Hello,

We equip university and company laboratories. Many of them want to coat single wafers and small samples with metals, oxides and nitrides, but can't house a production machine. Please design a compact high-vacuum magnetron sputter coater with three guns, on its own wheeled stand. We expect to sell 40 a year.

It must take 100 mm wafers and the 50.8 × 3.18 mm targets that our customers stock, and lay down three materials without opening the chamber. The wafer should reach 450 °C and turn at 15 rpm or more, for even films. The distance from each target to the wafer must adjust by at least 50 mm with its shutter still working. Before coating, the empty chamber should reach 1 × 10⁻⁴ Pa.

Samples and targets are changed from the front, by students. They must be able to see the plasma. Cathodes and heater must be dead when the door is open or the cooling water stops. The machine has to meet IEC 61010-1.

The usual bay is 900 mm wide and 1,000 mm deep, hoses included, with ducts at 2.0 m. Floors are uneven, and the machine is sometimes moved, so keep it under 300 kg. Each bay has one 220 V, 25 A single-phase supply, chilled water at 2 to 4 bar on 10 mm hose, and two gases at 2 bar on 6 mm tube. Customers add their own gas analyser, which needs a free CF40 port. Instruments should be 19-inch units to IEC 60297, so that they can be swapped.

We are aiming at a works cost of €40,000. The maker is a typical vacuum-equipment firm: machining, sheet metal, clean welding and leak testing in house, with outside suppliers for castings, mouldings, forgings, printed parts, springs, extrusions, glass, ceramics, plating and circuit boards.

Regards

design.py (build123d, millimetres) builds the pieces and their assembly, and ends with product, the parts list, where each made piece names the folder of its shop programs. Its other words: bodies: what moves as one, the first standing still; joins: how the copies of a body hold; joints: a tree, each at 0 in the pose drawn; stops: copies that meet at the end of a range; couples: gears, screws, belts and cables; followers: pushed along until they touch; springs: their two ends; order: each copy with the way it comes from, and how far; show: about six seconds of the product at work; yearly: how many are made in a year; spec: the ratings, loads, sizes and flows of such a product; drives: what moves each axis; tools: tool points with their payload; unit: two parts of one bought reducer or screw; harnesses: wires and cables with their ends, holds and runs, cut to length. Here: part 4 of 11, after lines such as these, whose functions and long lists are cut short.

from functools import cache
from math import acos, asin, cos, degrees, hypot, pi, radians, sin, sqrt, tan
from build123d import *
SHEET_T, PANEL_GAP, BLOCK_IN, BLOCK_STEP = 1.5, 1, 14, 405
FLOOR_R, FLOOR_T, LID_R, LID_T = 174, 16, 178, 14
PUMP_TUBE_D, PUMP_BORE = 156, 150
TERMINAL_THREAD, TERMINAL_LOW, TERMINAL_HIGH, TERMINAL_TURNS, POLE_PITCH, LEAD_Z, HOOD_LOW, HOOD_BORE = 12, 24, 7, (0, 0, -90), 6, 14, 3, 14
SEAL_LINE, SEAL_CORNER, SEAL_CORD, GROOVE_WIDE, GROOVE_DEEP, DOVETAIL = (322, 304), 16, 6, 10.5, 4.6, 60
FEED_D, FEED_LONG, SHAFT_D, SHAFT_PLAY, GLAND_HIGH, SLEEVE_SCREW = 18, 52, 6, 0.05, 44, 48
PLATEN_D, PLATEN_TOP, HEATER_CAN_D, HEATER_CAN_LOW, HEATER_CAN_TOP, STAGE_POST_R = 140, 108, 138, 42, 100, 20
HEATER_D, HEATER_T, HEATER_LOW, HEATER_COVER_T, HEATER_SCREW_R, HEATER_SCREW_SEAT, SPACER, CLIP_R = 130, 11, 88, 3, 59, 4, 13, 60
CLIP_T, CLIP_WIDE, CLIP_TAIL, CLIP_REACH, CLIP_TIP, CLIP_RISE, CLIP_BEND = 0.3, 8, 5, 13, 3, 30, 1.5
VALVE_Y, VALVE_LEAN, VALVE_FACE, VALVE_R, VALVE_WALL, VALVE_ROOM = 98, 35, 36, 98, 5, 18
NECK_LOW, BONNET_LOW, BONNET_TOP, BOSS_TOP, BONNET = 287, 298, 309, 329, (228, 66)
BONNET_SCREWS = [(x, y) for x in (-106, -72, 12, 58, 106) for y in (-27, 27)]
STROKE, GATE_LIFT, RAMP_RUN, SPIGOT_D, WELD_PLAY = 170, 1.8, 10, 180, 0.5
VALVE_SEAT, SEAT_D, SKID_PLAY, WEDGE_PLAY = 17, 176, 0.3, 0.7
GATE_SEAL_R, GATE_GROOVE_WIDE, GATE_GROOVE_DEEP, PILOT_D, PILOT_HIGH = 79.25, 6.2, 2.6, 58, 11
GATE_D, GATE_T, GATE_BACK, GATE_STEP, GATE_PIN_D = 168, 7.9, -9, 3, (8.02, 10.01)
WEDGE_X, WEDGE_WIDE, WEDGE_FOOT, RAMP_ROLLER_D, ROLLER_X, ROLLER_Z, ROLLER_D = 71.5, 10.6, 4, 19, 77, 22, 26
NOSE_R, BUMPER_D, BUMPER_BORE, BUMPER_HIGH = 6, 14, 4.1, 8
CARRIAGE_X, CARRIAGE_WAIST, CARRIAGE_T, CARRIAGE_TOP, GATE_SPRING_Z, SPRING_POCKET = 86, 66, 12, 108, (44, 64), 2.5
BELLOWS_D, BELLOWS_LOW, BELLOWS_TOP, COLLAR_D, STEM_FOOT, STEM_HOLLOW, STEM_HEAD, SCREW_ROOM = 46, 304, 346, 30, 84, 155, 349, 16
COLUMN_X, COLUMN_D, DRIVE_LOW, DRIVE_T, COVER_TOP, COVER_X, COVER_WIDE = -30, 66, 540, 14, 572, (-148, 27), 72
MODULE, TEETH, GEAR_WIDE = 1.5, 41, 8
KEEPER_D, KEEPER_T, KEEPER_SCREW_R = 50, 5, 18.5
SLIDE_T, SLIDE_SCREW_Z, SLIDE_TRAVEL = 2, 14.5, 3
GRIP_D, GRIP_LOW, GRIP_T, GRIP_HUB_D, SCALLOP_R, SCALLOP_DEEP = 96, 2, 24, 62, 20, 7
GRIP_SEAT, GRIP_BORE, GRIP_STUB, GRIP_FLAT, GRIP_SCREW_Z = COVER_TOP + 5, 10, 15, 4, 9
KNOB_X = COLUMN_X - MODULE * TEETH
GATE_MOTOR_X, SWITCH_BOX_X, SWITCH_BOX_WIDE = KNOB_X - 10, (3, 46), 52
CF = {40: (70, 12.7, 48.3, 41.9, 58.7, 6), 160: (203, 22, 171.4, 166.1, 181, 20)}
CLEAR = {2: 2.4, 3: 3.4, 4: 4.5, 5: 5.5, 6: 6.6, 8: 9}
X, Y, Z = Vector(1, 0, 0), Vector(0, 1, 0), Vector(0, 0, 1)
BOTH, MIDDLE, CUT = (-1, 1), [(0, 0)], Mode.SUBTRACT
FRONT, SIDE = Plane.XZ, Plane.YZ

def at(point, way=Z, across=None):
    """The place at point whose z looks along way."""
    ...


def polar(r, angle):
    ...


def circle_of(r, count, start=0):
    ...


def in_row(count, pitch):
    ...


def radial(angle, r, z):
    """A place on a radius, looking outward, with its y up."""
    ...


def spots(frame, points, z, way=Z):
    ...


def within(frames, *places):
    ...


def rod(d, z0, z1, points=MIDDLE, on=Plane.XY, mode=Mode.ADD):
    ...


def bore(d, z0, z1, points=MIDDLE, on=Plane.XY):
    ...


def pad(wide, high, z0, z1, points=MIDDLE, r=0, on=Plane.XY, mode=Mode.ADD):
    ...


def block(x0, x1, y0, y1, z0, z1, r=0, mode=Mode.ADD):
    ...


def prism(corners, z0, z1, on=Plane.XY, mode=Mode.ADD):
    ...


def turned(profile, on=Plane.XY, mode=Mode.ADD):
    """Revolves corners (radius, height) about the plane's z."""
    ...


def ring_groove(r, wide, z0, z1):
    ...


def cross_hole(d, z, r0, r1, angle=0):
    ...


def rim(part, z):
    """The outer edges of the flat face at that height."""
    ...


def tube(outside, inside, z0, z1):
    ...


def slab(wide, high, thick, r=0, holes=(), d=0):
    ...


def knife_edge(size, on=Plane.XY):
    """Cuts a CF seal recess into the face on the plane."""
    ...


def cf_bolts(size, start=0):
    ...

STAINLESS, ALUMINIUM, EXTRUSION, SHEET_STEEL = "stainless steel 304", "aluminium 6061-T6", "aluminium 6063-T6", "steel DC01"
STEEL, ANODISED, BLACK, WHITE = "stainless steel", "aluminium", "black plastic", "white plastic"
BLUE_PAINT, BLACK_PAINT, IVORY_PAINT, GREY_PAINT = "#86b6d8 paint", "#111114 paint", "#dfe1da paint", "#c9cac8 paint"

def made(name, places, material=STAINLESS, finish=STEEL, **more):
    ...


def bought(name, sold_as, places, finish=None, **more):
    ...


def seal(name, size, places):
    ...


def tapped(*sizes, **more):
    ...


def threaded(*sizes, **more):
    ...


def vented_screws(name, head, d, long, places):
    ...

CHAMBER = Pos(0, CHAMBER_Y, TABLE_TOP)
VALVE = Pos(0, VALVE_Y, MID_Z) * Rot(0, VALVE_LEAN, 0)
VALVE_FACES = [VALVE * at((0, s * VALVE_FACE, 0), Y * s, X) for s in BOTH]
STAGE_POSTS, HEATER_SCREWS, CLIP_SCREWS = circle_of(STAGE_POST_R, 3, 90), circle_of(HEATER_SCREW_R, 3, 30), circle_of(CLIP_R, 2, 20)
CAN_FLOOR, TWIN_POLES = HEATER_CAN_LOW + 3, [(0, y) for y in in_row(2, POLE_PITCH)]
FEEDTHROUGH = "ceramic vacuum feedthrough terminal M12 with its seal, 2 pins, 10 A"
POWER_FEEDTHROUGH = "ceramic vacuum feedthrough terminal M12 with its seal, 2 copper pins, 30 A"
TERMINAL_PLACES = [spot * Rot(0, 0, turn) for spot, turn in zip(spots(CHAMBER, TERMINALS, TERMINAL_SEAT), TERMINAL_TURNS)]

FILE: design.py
made("Platen", [CHAMBER], "stainless steel 310", threads=tapped(8, PLATEN_TOP - 24, PLATEN_TOP - 10))
made("Sample clip", [CHAMBER * Rot(0, 0, az) * Pos(CLIP_R, 0, PLATEN_TOP) * Rot(0, 0, 75) for az in (20, 200)], "stainless spring steel 301")
bought("Clip screw", "ISO7045 M3x5", spots(CHAMBER, CLIP_SCREWS, PLATEN_TOP + CLIP_T), STEEL)
for names, sold_as, places, finish, metal in (
    (("Floor terminal", "Terminal pin", "Terminal seal"), FEEDTHROUGH, TERMINAL_PLACES[::2], "nickel", "nickel alloy 200"),
    (("Power terminal", "Power terminal pin", "Power terminal seal"), POWER_FEEDTHROUGH, TERMINAL_PLACES[1:2], "copper", "copper OFHC"),
):
    bought(names[0], sold_as, places, "white ceramic", material="ceramic Al2O3", grams=26, threads=threaded(TERMINAL_THREAD, 0, -FLOOR_T))
    bought(names[1], sold_as, [spot for place in places for spot in spots(place, TWIN_POLES, 0)], finish, material=metal)
    bought(names[2], sold_as, within(places, Pos(0, 0, 0.55)), "black rubber", material="rubber FKM")
bought("Terminal hood", "alumina terminal hood 17 x 17", TERMINAL_PLACES, "white ceramic", material="ceramic Al2O3", grams=5)


# ---------------------------------------------------------------- Gate valve

COLUMN = VALVE * Pos(COLUMN_X, 0, 0)
ROOM_R = VALVE_R - VALVE_WALL
# The disc hangs by its two wedges on four rollers. When the bumpers on their noses meet the rim, the carriage runs on, and the rollers climb the ramps and press it on its seat.
# The seal takes 1750 N, which asks 335 N of the stem; four bearings on the same pins lead this, and the air's 1970 N, into the far flange.
# Both flanges stand 1 proud of the cheeks, and are faced after welding to 34 +0.1 apart: the cord is squeezed 0.7 to 0.8, and slides 1 clear of the seat and 2 of the cheek
ROLLER_Y, RAMP_LONG, RAMP_WAY = VALVE_SEAT - ROLLER_D / 2, hypot(GATE_LIFT, RAMP_RUN), Vector(0, GATE_LIFT, -RAMP_RUN).normalized()
CARRIAGE_FRONT, CARRIAGE_BACK, NOSE_X = ROLLER_Y - CARRIAGE_T / 2, ROLLER_Y + CARRIAGE_T / 2, CARRIAGE_WAIST - 8
GATE_PINS, GATE_SPRINGS = [(ROLLER_Y, s * ROLLER_Z) for s in BOTH], [(s * WEDGE_X, ROLLER_Y) for s in BOTH]
SKID_SCREW_Z, STEM_SCREW_Z, WEDGE_SCREW_Z = (70, 98), (90, 102), in_row(3, 30)
WEDGE_SCREWS = [(s * NOSE_X, z) for s in BOTH for z in WEDGE_SCREW_Z]
NOSE_Z = -sqrt((ROOM_R - BUMPER_D / 2)**2 - NOSE_X**2)
NOSES = [(s * NOSE_X, NOSE_Z) for s in BOTH]
COLUMN_SCREWS, NUT_SCREWS, GATE_MOTOR_SCREWS = circle_of(29.5, 4, 45), circle_of(16, 2, 90), circle_of(35, 4, 45)
COVER_SCREW_X, COVER_SCREW_Z = (COVER_X[0] + 12, COVER_X[1] - 12), DRIVE_LOW + 9
BOX_SCREWS, LID_SCREWS, BOX_PLUG = [(0, 343.5), (0, 532)], [(-14, 345), (-14, 517)], (28, 467)
LIMIT_PRESS, LIMIT_TRAVEL = 0.7, 1.2
FLAG_Z, GEAR_LOW = STEM_HEAD + 3.5, DRIVE_LOW + DRIVE_T + 7
SCREW_END = GEAR_LOW + GEAR_WIDE - 5
STEM_RIM, FLAG_SPARE, PILOT_SCREW_AZ, PILOT_SCREW_Z = DRIVE_LOW - KEEPER_T - STROKE, 2, (60, 180, 300), BOSS_TOP + 6
PILOT_SCREWS = [radial(az, COLUMN_D / 2 - 0.4, PILOT_SCREW_Z) for az in PILOT_SCREW_AZ]
GRIP_SCREW = radial(180, GRIP_FLAT + 8, GRIP_SCREW_Z)
KEEPER_SCREWS, SLIDE_SCREWS = circle_of(KEEPER_SCREW_R, 4), [(10, FLAG_Z + s * SLIDE_SCREW_Z) for s in BOTH]


def valve_outline(r, y0, y1, mode=Mode.ADD):
    with BuildSketch(FRONT.offset(-y1)) as outline:
        with BuildLine():
            Polyline((r, 0), (r, NECK_LOW), (-r, NECK_LOW), (-r, 0))
            ThreePointArc((-r, 0), (0, -r), (r, 0))
        make_face()
    extrude(outline.sketch, y1 - y0, dir=-Y, mode=mode)


def make_valve_cheek():
    with BuildPart() as part:
        valve_outline(VALVE_R, VALVE_ROOM, VALVE_ROOM + VALVE_WALL)
        bore(SPIGOT_D, -VALVE_FACE, 0, on=FRONT)
    return part.part


def make_valve_rim():
    with BuildPart() as part:
        valve_outline(VALVE_R, -VALVE_ROOM, VALVE_ROOM)
        valve_outline(ROOM_R, -VALVE_ROOM, VALVE_ROOM, CUT)
    return part.part


def make_valve_flange():  # CF160, tapped; the raised inner face is the gate's seat, or the track of its bearings
    seat, wall = VALVE_SEAT - VALVE_FACE, VALVE_ROOM - VALVE_FACE
    with BuildPart() as part:
        rod(CF[160][0], wall + VALVE_WALL, 0)
        turned([(0, seat), (SEAT_D / 2, seat), (SPIGOT_D / 2, wall), (SPIGOT_D / 2, wall + VALVE_WALL), (0, wall + VALVE_WALL)])
        bore(PUMP_BORE, seat, 0)
        knife_edge(160)
        bore(8, -12, 0, cf_bolts(160))
    return part.part


def make_valve_neck():
    with BuildPart() as part:
        pad(*BONNET, NECK_LOW, BONNET_LOW, r=3)
        pad(2 * ROOM_R + 4, 2 * VALVE_ROOM + 1, NECK_LOW, BONNET_LOW, r=3, mode=CUT)
        bore(5, NECK_LOW, BONNET_LOW, BONNET_SCREWS)
    return part.part


BONNET_SEAL = (198, 42, 8)


def make_valve_bonnet():
    wide, deep, corner = BONNET_SEAL
    with BuildPart() as part:
        pad(*BONNET, BONNET_LOW, BONNET_TOP, r=3)
        pad(COLUMN_D, BONNET[1], BONNET_TOP, BOSS_TOP, [(COLUMN_X, 0)])
        rod(PILOT_D - 0.06, BOSS_TOP, BOSS_TOP + PILOT_HIGH, [(COLUMN_X, 0)])  # Centres the column; its three screws set the angle
        chamfer(rim(part, BOSS_TOP + PILOT_HIGH), 0.5)
        bore(BELLOWS_D + 2, BELLOWS_LOW - 2.5, BOSS_TOP + PILOT_HIGH, [(COLUMN_X, 0)])
        for screw in PILOT_SCREWS:
            bore(4, -10, 0, on=Plane(Pos(COLUMN_X, 0, 0) * screw))
        bore(COLLAR_D, BONNET_LOW, BELLOWS_LOW, [(COLUMN_X, 0)])
        bore(CLEAR[5], BONNET_LOW, BONNET_TOP, BONNET_SCREWS)
        bore(9.5, BONNET_TOP - 5.5, BONNET_TOP, BONNET_SCREWS)
        with BuildSketch(Plane.XY.offset(BONNET_LOW)):
            for s, mode in ((1, Mode.ADD), (-1, CUT)):
                RectangleRounded(wide + s * 3.2, deep + s * 3.2, corner + s * 1.6, mode=mode)
        extrude(amount=1.9, mode=CUT)
    return part.part


def make_bonnet_seal():
    with BuildPart() as part:
        with BuildSketch(Plane.XY.offset(BONNET_LOW + 0.95), mode=Mode.PRIVATE) as line:
            RectangleRounded(*BONNET_SEAL)
        path = line.sketch.wire()
        with BuildSketch(Plane(path @ 0, z_dir=path % 0)):
            Circle(1.25)
        sweep(path=path)
    return part.part


def make_gate_disc():  # z = 0 is its face, which looks at the seat
    with BuildPart() as part:
        rod(GATE_D, -GATE_T, 0)
        # A dovetail, 3.2 wide at its mouth, keeps the seal; its cutter enters by a hole, which also vents it
        with BuildSketch(Plane((GATE_SEAL_R, 0, -GATE_GROOVE_DEEP / 2), X, -Y)) as groove:
            Trapezoid(GATE_GROOVE_WIDE, GATE_GROOVE_DEEP, DOVETAIL)
            chamfer(groove.vertices().group_by(Axis.Y)[0], 0.2)
        revolve(axis=Axis.Z, mode=CUT)
        bore(GATE_GROOVE_WIDE + 0.3, -GATE_GROOVE_DEEP, 0, [(GATE_SEAL_R, 0)])
        ring_groove(GATE_D / 2, 20, -GATE_T, GATE_STEP - GATE_T)  # Room for the bearings
        bore(4, -GATE_T, -1.8, WEDGE_SCREWS)  # Blind: what is left under the drill's point holds the vacuum
    return part.part


def gate_wedge(side):
    top, foot = GATE_SPRING_Z[0] + SPRING_POCKET, GATE_BACK + WEDGE_FOOT
    with BuildPart() as part:
        block(WEDGE_X - WEDGE_WIDE / 2, WEDGE_X + WEDGE_WIDE / 2, GATE_BACK, VALVE_SEAT - GATE_LIFT - WEDGE_PLAY, -36, top)
        with BuildSketch(FRONT.offset(-foot)) as sole:
            Polygon((NOSE_X - NOSE_R, top), (NOSE_X - NOSE_R, NOSE_Z), (NOSE_X + NOSE_R, NOSE_Z), (WEDGE_X + WEDGE_WIDE / 2, -36), (WEDGE_X + WEDGE_WIDE / 2, top), align=None)
            with Locations((NOSE_X, NOSE_Z)):
                Circle(NOSE_R)
                Circle(2, mode=CUT)
        extrude(sole.sketch, WEDGE_FOOT)
        with BuildSketch(SIDE.offset(CARRIAGE_WAIST)) as ramps:
            with Locations(*[(y + 0.05 - GATE_LIFT / 2, z + RAMP_RUN / 2) for y, z in GATE_PINS]):
                SlotCenterToCenter(RAMP_LONG, RAMP_ROLLER_D + 0.1, 90 + degrees(asin(GATE_LIFT / RAMP_LONG)))
        extrude(ramps.sketch, WEDGE_WIDE + 1, mode=CUT)
        bore(8.5, GATE_SPRING_Z[0], top, GATE_SPRINGS)
        for z in WEDGE_SCREW_Z:
            turned([(0, 0), (4.48, 0), (2.25, -2.23), (2.25, -WEDGE_FOOT), (0, -WEDGE_FOOT)], Plane((NOSE_X, foot, z), X, Y), CUT)
        if side < 0:
            mirror(about=SIDE, mode=Mode.REPLACE)
    return part.part


def make_left_gate_wedge():
    return gate_wedge(-1)


def make_gate_wedge():
    return gate_wedge(1)


def make_gate_bumper():  # Slides on the rim without galling while the disc moves to its seat
    return tube(BUMPER_D, BUMPER_BORE, 0, BUMPER_HIGH)


def make_gate_pin():  # Pressed into the carriage; the ramp roller's needles run on it
    with BuildPart() as part:
        rod(GATE_PIN_D[0], CARRIAGE_WAIST - 16, CARRIAGE_WAIST)
        rod(GATE_PIN_D[1], CARRIAGE_WAIST, ROLLER_X + 8)
    return part.part


def make_gate_carriage():
    shoulder, back = GATE_SPRING_Z[1] - SPRING_POCKET, FRONT.offset(-CARRIAGE_BACK)
    half = [(CARRIAGE_WAIST, -42), (CARRIAGE_WAIST, shoulder), (CARRIAGE_X, shoulder), (CARRIAGE_X, CARRIAGE_TOP)]
    with BuildPart() as part:
        prism([*half, *[(-x, z) for x, z in reversed(half)]], 0, CARRIAGE_T, back)
        pad(2 * (CARRIAGE_WAIST - 16), 100, 0, CARRIAGE_T, [(0, 20)], 3, back, CUT)
        bore(CLEAR[5], 0, CARRIAGE_T, [(COLUMN_X, z) for z in STEM_SCREW_Z], back)
        bore(8, -CARRIAGE_X, CARRIAGE_X, GATE_PINS, SIDE)
        bore(8.5, shoulder, GATE_SPRING_Z[1], GATE_SPRINGS)
        for x in (-CARRIAGE_X, CARRIAGE_X - 10):
            bore(4, x, x + 10, [(ROLLER_Y, z) for z in SKID_SCREW_Z], SIDE)
    return part.part


def make_gate_skid():  # It has play for the cheeks, which are welded round a mandrel and not machined
    with BuildPart() as part:
        pad(2 * (VALVE_ROOM - SKID_PLAY), 70, 0, ROOM_R - CARRIAGE_X - WELD_PLAY, r=2)
        screws = [(ROLLER_Y, z - sum(SKID_SCREW_Z) / 2) for z in SKID_SCREW_Z]
        bore(CLEAR[4], 0, 7, screws)
        bore(8, 2.5, 7, screws)
    return part.part


def make_gate_stem():
    with BuildPart() as part:
        rod(20, STEM_FOOT, BELLOWS_TOP)
        rod(BELLOWS_D, BELLOWS_TOP, STEM_RIM)
        bore(41, STEM_HEAD + 7, STEM_RIM)  # The rim round the nut meets the bearing keeper, and ends the stroke
        ring_groove(BELLOWS_D / 2, 6, BELLOWS_TOP + 1, STEM_HEAD)  # Leaves a lip for the weld to the bellows
        bore(SCREW_ROOM, STEM_HOLLOW, STEM_HEAD + 7)
        bore(17, STEM_HEAD - 9, STEM_HEAD + 7)
        block(-11, 11, CARRIAGE_FRONT, 11, STEM_FOOT, CARRIAGE_TOP, mode=CUT)
        bore(5, -CARRIAGE_FRONT, 11, [(0, z) for z in STEM_SCREW_Z], FRONT)
        bore(3, STEM_HEAD + 1.5, STEM_HEAD + 7, NUT_SCREWS)
        cross_hole(4, FLAG_Z, 14, 23)
    return part.part


def make_gate_bellows():
    return tube(BELLOWS_D, 26, 0, BELLOWS_TOP - BELLOWS_LOW)


def make_bellows_collar():  # Welded to the bellows by its lip, and then into the bonnet from below
    with BuildPart() as part:
        rod(COLLAR_D - 0.1, BONNET_LOW, BELLOWS_LOW - 2.5)
        rod(BELLOWS_D - 6, BELLOWS_LOW - 2.5, BELLOWS_LOW - 1)
        rod(BELLOWS_D, BELLOWS_LOW - 1, BELLOWS_LOW)
        bore(21, BONNET_LOW, BELLOWS_LOW)
    return part.part


def make_gate_spring():
    return tube(8, 6.2, 0, GATE_SPRING_Z[1] - GATE_SPRING_Z[0])


def make_lead_nut():
    with BuildPart() as part:
        rod(16.9, -15, 0)
        rod(40, 0, 4)
        bore(12.1, -15, 4)
        bore(CLEAR[3], 0, 4, NUT_SCREWS)
    return part.part


def make_lead_screw():
    with BuildPart() as part:
        rod(12, 335, DRIVE_LOW)
        rod(10, DRIVE_LOW, DRIVE_LOW + 8)
        rod(9.98, DRIVE_LOW + 8, SCREW_END - 0.3)
        block(-4, 4, -6, -4.5, DRIVE_LOW + DRIVE_T, SCREW_END, mode=CUT)
        bore(6, SCREW_END - 14, SCREW_END)
    return part.part


def make_valve_column():
    with BuildPart() as part:
        rod(COLUMN_D, BOSS_TOP, DRIVE_LOW)
        bore(52, BOSS_TOP, DRIVE_LOW)
        bore(PILOT_D, BOSS_TOP, BOSS_TOP + PILOT_HIGH + 0.5)
        for screw in PILOT_SCREWS:
            turned([(0, 1), (5.48, 1), (CLEAR[4] / 2, -2.23), (CLEAR[4] / 2, -6), (0, -6)], Plane(screw), CUT)
        bore(4, DRIVE_LOW - 10, DRIVE_LOW, COLUMN_SCREWS)
        pad(5, STROKE + 2 * FLAG_SPARE + 5, 20, 40, [(0, FLAG_Z + STROKE / 2)], 2.49, SIDE, CUT)
        bore(4, 20, 40, BOX_SCREWS, SIDE)
    return part.part


def make_drive_plate():
    top = DRIVE_LOW + DRIVE_T
    column, motor = Plane((COLUMN_X, 0, 0)), Plane((GATE_MOTOR_X, 0, 0))
    with BuildPart() as part:
        block(COVER_X[0] + SHEET_T, COVER_X[1] - SHEET_T, SHEET_T - COVER_WIDE / 2, COVER_WIDE / 2 - SHEET_T, DRIVE_LOW, top, 2)
        bore(26, DRIVE_LOW, DRIVE_LOW + 8, on=column)
        bore(21, DRIVE_LOW, top, on=column)
        bore(4, DRIVE_LOW, DRIVE_LOW + 11.5, KEEPER_SCREWS, column)
        bore(24, DRIVE_LOW, top, [(KNOB_X, 0)])
        for points, plane in ((COLUMN_SCREWS, column), (GATE_MOTOR_SCREWS, motor)):
            bore(CLEAR[4], DRIVE_LOW, top, points, plane)
            bore(8, top - 5, top, points, plane)
        for y in (-COVER_WIDE / 2, COVER_WIDE / 2 - 11):
            bore(4, y, y + 11, [(x, COVER_SCREW_Z) for x in COVER_SCREW_X], FRONT)
    return part.part


def make_bearing_keeper():  # Bears on the whole outer ring: 3 N m on the knob against the open stop pulls at it with 2200 N
    with BuildPart() as part:
        rod(KEEPER_D, 0, KEEPER_T)
        bore(21, 0, KEEPER_T)
        for x, y in KEEPER_SCREWS:
            turned([(0, 0), (4.68, 0), (2.25, -2.43), (2.25, -KEEPER_T), (0, -KEEPER_T)], Plane((x, y, KEEPER_T)), CUT)
    return part.part


def make_gear_cover():
    """A folded tray, open below; z = 0 on its top."""
    long, deep, bend = COVER_X[1] - COVER_X[0], COVER_TOP - DRIVE_LOW, 2 * SHEET_T
    with BuildPart() as part:
        for plane, across, along in ((FRONT, long, COVER_WIDE), (SIDE, COVER_WIDE, long)):
            with BuildSketch(plane):
                with Locations((0, -deep)):
                    RectangleRounded(across, 2 * deep, bend)
                    RectangleRounded(across - 2 * SHEET_T, 2 * (deep - SHEET_T), bend - SHEET_T, mode=CUT)
                    Rectangle(across, deep, align=(Align.CENTER, Align.MAX), mode=CUT)
            extrude(amount=along / 2 - bend, both=True)
        bore(22, -SHEET_T, 0, [(KNOB_X - sum(COVER_X) / 2, 0)])
        bore(CLEAR[4], -COVER_WIDE, COVER_WIDE, [(x - sum(COVER_X) / 2, COVER_SCREW_Z - COVER_TOP) for x in COVER_SCREW_X], FRONT)
    return part.part


def spur_teeth():
    """Involute teeth of 20 degrees, with 0.1 of backlash."""
    pitch = MODULE * TEETH / 2
    base, root, tip = pitch * cos(radians(20)), pitch - 1.25 * MODULE, pitch + MODULE

    def involute(r):
        return tan(acos(base / r)) - acos(base / r)

    def flank(r, tooth, side):
        return polar(r, 360 * tooth / TEETH + side * degrees(pi / 2 / TEETH - 0.025 / pitch + involute(pitch) - involute(max(r, base))))

    with BuildSketch(Plane.XY.offset(GEAR_LOW)) as wheel:
        with BuildLine():
            for k in range(TEETH):
                ThreePointArc(flank(base, k, -1), flank(pitch, k, -1), flank(tip, k, -1))
                Line(flank(tip, k, -1), flank(tip, k, 1))
                ThreePointArc(flank(tip, k, 1), flank(pitch, k, 1), flank(base, k, 1))
                Polyline(flank(base, k, 1), flank(root, k, 1), flank(root, k + 1, -1), flank(base, k + 1, -1))
        make_face()
    extrude(wheel.sketch, GEAR_WIDE, dir=Z)


def make_screw_gear():
    with BuildPart() as part:
        spur_teeth()
        rod(20, DRIVE_LOW + 10, GEAR_LOW)
        rod(14, DRIVE_LOW + 8, DRIVE_LOW + 10)
        bore(10, DRIVE_LOW, SCREW_END)
        bore(14, SCREW_END, COVER_TOP)
        cross_hole(4, GEAR_LOW - 3.5, 0, 10, -90)
    return part.part


def make_motor_gear():
    top = GRIP_SEAT + GRIP_STUB
    with BuildPart() as part:
        spur_teeth()
        rod(20, DRIVE_LOW + 10, GRIP_SEAT)
        rod(GRIP_BORE - SHAFT_PLAY, GRIP_SEAT, top)
        chamfer(rim(part, top), 0.5)
        block(-5, 5, GRIP_FLAT, GRIP_BORE, GRIP_SEAT + GRIP_SCREW_Z - 4, top, mode=CUT)  # The knob's set screw bears on this flat, and drives both ways
        bore(8, DRIVE_LOW, COVER_TOP - 1)
        cross_hole(4, GEAR_LOW - 3.5, 0, 10, -90)
    return part.part


def make_valve_knob():
    """z = 0 on the gear's shoulder; the hub's skirt reaches down to the cover."""
    with BuildPart() as part:
        with BuildSketch(Plane.XY.offset(GRIP_LOW)) as outline:
            Circle(GRIP_D / 2)
            with PolarLocations(GRIP_D / 2 - SCALLOP_DEEP + SCALLOP_R, 5, 180):
                Circle(SCALLOP_R, mode=CUT)
            fillet(outline.vertices().filter_by(lambda corner: abs(corner.Y) > 0.1), 8)
        extrude(amount=GRIP_T)
        fillet(rim(part, GRIP_LOW + GRIP_T), 2)
        fillet(rim(part, GRIP_LOW), 1)
        rod(GRIP_HUB_D, -3.5, GRIP_LOW)
        bore(24, -3.5, 0)
        bore(GRIP_BORE, 0, 18)
        bore(4, -GRIP_FLAT - 8, 0, on=Plane(GRIP_SCREW))  # The set screw lies in the steel bush
        bore(6, 0, GRIP_D / 2, on=Plane(GRIP_SCREW))
    return part.part


def make_gate_motor():
    """60 mm reversible gearmotor; z = 0 on its face, and the shaft stands 10 off its middle."""
    with BuildPart() as part:
        rod(59, -122, -48)
        fillet(rim(part, -122), 5)
        pad(60, 60, -48, -40.8, r=4)  # The motor's flange, its joint with the gearhead, and the gearhead
        pad(58.4, 58.4, -40.8, -40, r=3.2)
        pad(60, 60, -40, 0, r=4)
        pad(8, 24, -78, -48, [(-29, 0)], 2)
        rod(23.9, 0, 3, [(10, 0)])
        bore(8.06, -15, 3, [(10, 0)])
        bore(4, -10, 0, GATE_MOTOR_SCREWS)
    return part.part


def make_gate_motor_shaft():
    with BuildPart() as part:
        rod(7.98, -15, 28)
        block(-4, 4, -5, -3.5, 10, 28, mode=CUT)
    return part.part


def limit_screws(z):
    return [(10, z + s * 4.75) for s in BOTH]


def make_switch_box():
    x0, x1 = SWITCH_BOX_X
    with BuildPart() as part:
        block(x0, x1, -SWITCH_BOX_WIDE / 2, SWITCH_BOX_WIDE / 2, BONNET_TOP, DRIVE_LOW)
        pad(SWITCH_BOX_WIDE - 6, DRIVE_LOW - BONNET_TOP - 6, x0 + 3, x1, [(0, (BONNET_TOP + DRIVE_LOW) / 2)], 7, SIDE, CUT)
        pad(6, STROKE + 2 * FLAG_SPARE + 6, x0, x0 + 3, [(0, FLAG_Z + STROKE / 2)], 2.9, SIDE, CUT)
        bore(CLEAR[4], x0, x0 + 3, BOX_SCREWS, SIDE)
        bore(4, x0, x0 + 3, LID_SCREWS, SIDE)
        bore(2, x0, x0 + 3, limit_screws(LIMIT_Z[1]), SIDE)
        bore(3, x0, x0 + 3, SLIDE_SCREWS, SIDE)
        bore(12, 0, SWITCH_BOX_WIDE, [BOX_PLUG], FRONT)
    return part.part


def make_switch_lid():
    middle = (BONNET_TOP + DRIVE_LOW) / 2
    return slab(SWITCH_BOX_WIDE, DRIVE_LOW - BONNET_TOP, 2, 1, [(y, z - middle) for y, z in LID_SCREWS], CLEAR[4])


def make_switch_carrier():  # Its slots let the shut switch be set on the seated gate
    with BuildPart() as part:
        with BuildSketch():
            RectangleRounded(10, 2 * SLIDE_SCREW_Z + 13, 2)
            with Locations(*[(0, s * SLIDE_SCREW_Z) for s in BOTH]):
                SlotCenterToCenter(SLIDE_TRAVEL, CLEAR[3], 90, mode=CUT)
        extrude(amount=SLIDE_T)
        bore(2, 0, SLIDE_T, [(0, z) for _, z in limit_screws(0)])
    return part.part


def make_limit_switch():
    with BuildPart() as part:
        block(-6, 4, -10, 10, 0, 6.4)
        block(-6, -5, -1.55, 1.55, 1.65, 4.75, mode=CUT)
        block(-5, -4 + LIMIT_TRAVEL, -2.55, 2.55, 1.65, 4.75, mode=CUT)
        bore(CLEAR[2], 0, 6.4, [(0, s * 4.75) for s in BOTH])
    return part.part


def make_limit_plunger():
    with BuildPart() as part:
        block(-5, -4, -2.5, 2.5, 1.7, 4.7)
        block(-6.5 - LIMIT_PRESS, -5, -1.5, 1.5, 1.7, 4.7)
        rod(3, 1.7, 4.7, [(-6.5 - LIMIT_PRESS, 0)])
    return part.part


def across_valve(points, y, way=Y):
    return [VALVE * at((x, y, z), way, X) for x, z in points]


def beside_valve(points, x):
    return [VALVE * at((x, y, z), X, Y) for y, z in points]


def either_side(points, x):
    return [VALVE * at((s * x, y, z), X * s, Y) for s in BOTH for y, z in points]


LIMIT_Z = (FLAG_Z, FLAG_Z + STROKE)
GATE = VALVE * at((0, GATE_BACK - GATE_T, 0), -Y, X)
GATE_MOTOR, KNOB_AXIS = VALVE * Pos(GATE_MOTOR_X, 0, DRIVE_LOW), VALVE * Pos(KNOB_X, 0, 0)
LIMIT, LIMITS = "subminiature roller microswitch 250 V 3 A", {"shut switch": LIMIT_PRESS, "open switch": 0}
GATE_DRIVE, LEAD_SET = "reversible gear motor 60 mm with its capacitor, 220 V 6 W, 15:1, 0.5 N m", "lead screw Tr12x3 with bronze flange nut"
VACUUM_BEARING = "open ball bearing S6000, 10 x 26 x 8, stainless, with PFPE grease, for vacuum"

made("Valve cheek", [VALVE, VALVE * Rot(0, 0, 180)])
made("Valve rim", [VALVE])
made("Valve flange", VALVE_FACES)
made("Valve neck", [VALVE])
made("Valve bonnet", [VALVE])
bought("Bonnet seal", "O-ring 146 x 2.5, FKM", [VALVE], "black rubber", material="rubber FKM", grams=4)
bought("Bonnet screw", "ISO4762 M5x16", spots(VALVE, BONNET_SCREWS, BONNET_TOP - 5.5), STEEL)
bought("Pump gasket", "CF160 copper gasket", VALVE_FACES, "copper", material="copper OFHC", grams=85)
bought("Flange bolt", "ISO4017 M8x30", [spot for face in VALVE_FACES for spot in spots(face, cf_bolts(160), CF[160][1])], STEEL)
made("Gate disc", [GATE])
seal("Gate seal", "155x3.5", [GATE * Pos(0, 0, -0.85)])
made("Left gate wedge", [VALVE], "stainless steel 17-4PH")
made("Gate wedge", [VALVE], "stainless steel 17-4PH")
vented_screws("Wedge screw", "countersunk", 4, 8, across_valve(WEDGE_SCREWS, GATE_BACK + WEDGE_FOOT))
made("Gate bumper", across_valve(NOSES, GATE_BACK + WEDGE_FOOT), "PEEK", "#b7a58a plastic")
bought("Bumper screw", "ISO4762 M4x12", across_valve(NOSES, GATE_BACK + WEDGE_FOOT + BUMPER_HIGH), STEEL)
made("Gate pin", either_side(GATE_PINS, 0), "stainless steel 440C")
bought("Ramp roller", "needle track roller RSTO6, 10 x 19 x 9.8, stainless, for vacuum", either_side(GATE_PINS, WEDGE_X), STEEL, material="stainless steel 440C")
bought("Gate bearing outer", VACUUM_BEARING, either_side(GATE_PINS, ROLLER_X), STEEL, material="stainless steel 440C", grams=13)
bought("Gate bearing inner", VACUUM_BEARING, either_side(GATE_PINS, ROLLER_X), STEEL, material="stainless steel 440C", grams=6)
made("Gate carriage", [VALVE])
made("Gate skid", either_side([(0, sum(SKID_SCREW_Z) / 2)], CARRIAGE_X), "PEEK", "#b7a58a plastic")
vented_screws("Skid screw", "socket cap", 4, 10, either_side([(ROLLER_Y, z) for z in SKID_SCREW_Z], CARRIAGE_X + 2.5))
made("Gate spring", spots(VALVE, GATE_SPRINGS, GATE_SPRING_Z[0]))
made("Gate stem", [COLUMN])
bought("Gate stem screw", "ISO4762 M5x20", across_valve([(COLUMN_X, z) for z in STEM_SCREW_Z], CARRIAGE_BACK), STEEL)
made("Gate bellows", [COLUMN * Pos(0, 0, BELLOWS_LOW)], "stainless steel 316L")
made("Bellows collar", [COLUMN], "stainless steel 316L")
bought("Lead nut", LEAD_SET, [COLUMN * Pos(0, 0, STEM_HEAD + 7)], "bronze", material="bronze", grams=55)
bought("Lead screw", LEAD_SET, [COLUMN], "steel", material="steel", grams=170, threads=tapped(6, SCREW_END - 0.3, SCREW_END - 14))
bought("Lead nut screw", "ISO4762 M3x8", spots(COLUMN, NUT_SCREWS, STEM_HEAD + 11), STEEL)
bought("Flag pin", "ROD M4x30", [COLUMN * radial(0, 44, FLAG_Z)], STEEL)
made("Valve column", [COLUMN], ALUMINIUM, ANODISED)
bought("Pilot screw", "ISO10642 M4x8", within([COLUMN], *PILOT_SCREWS), STEEL)
made("Drive plate", [VALVE], ALUMINIUM, ANODISED)
bought("Column screw", "ISO4762 M4x16", spots(COLUMN, COLUMN_SCREWS, DRIVE_LOW + DRIVE_T - 5))
bought("Screw bearing outer", "BEARING 6000", [COLUMN * Pos(0, 0, DRIVE_LOW)])
bought("Screw bearing inner", "BEARING 6000", [COLUMN * Pos(0, 0, DRIVE_LOW)])
made("Bearing keeper", spots(COLUMN, MIDDLE, DRIVE_LOW, -Z))
bought("Keeper screw", "ISO10642 M4x12", spots(COLUMN, KEEPER_SCREWS, DRIVE_LOW - KEEPER_T + 0.2, -Z))
made("Screw gear", [COLUMN], "phosphor bronze", "bronze")
bought("Gear washer", "ISO7089 M6", [COLUMN * Pos(0, 0, SCREW_END)])
bought("Gear end screw", "ISO7380 M6x12", [COLUMN * Pos(0, 0, SCREW_END + 1.6)])
made("Motor gear", [KNOB_AXIS], "steel C45", "blackened steel")
bought("Gear screw", "ISO4026 M4x5", [COLUMN * radial(-90, 9.5, GEAR_LOW - 3.5), KNOB_AXIS * radial(-90, 8.5, GEAR_LOW - 3.5)])
bought("Gate motor", GATE_DRIVE, [GATE_MOTOR], "#6d7176 paint", grams=1050, threads=tapped(4, 0, -10, GATE_MOTOR_SCREWS))
bought("Gate motor shaft", GATE_DRIVE, [KNOB_AXIS * Pos(0, 0, DRIVE_LOW)], "steel", grams=17)
bought("Gate motor screw", "ISO4762 M4x16", spots(GATE_MOTOR, GATE_MOTOR_SCREWS, DRIVE_T - 5))
made("Gear cover", [VALVE * Pos(sum(COVER_X) / 2, 0, COVER_TOP)], "aluminium 5052-H32", GREY_PAINT)
bought("Cover screw", "ISO7045 M4x8", [VALVE * at((x, s * COVER_WIDE / 2, COVER_SCREW_Z), Y * s) for s in BOTH for x in COVER_SCREW_X], STEEL)
bought("Valve knob", "five-lobe hand knob 96 mm, steel bush bored 10 and tapped M4 across", [KNOB_AXIS * Pos(0, 0, GRIP_SEAT) * Rot(0, 0, -90)], BLACK, material="bakelite", grams=240, threads=tapped(4, 0, -7, on=Plane(GRIP_SCREW)))
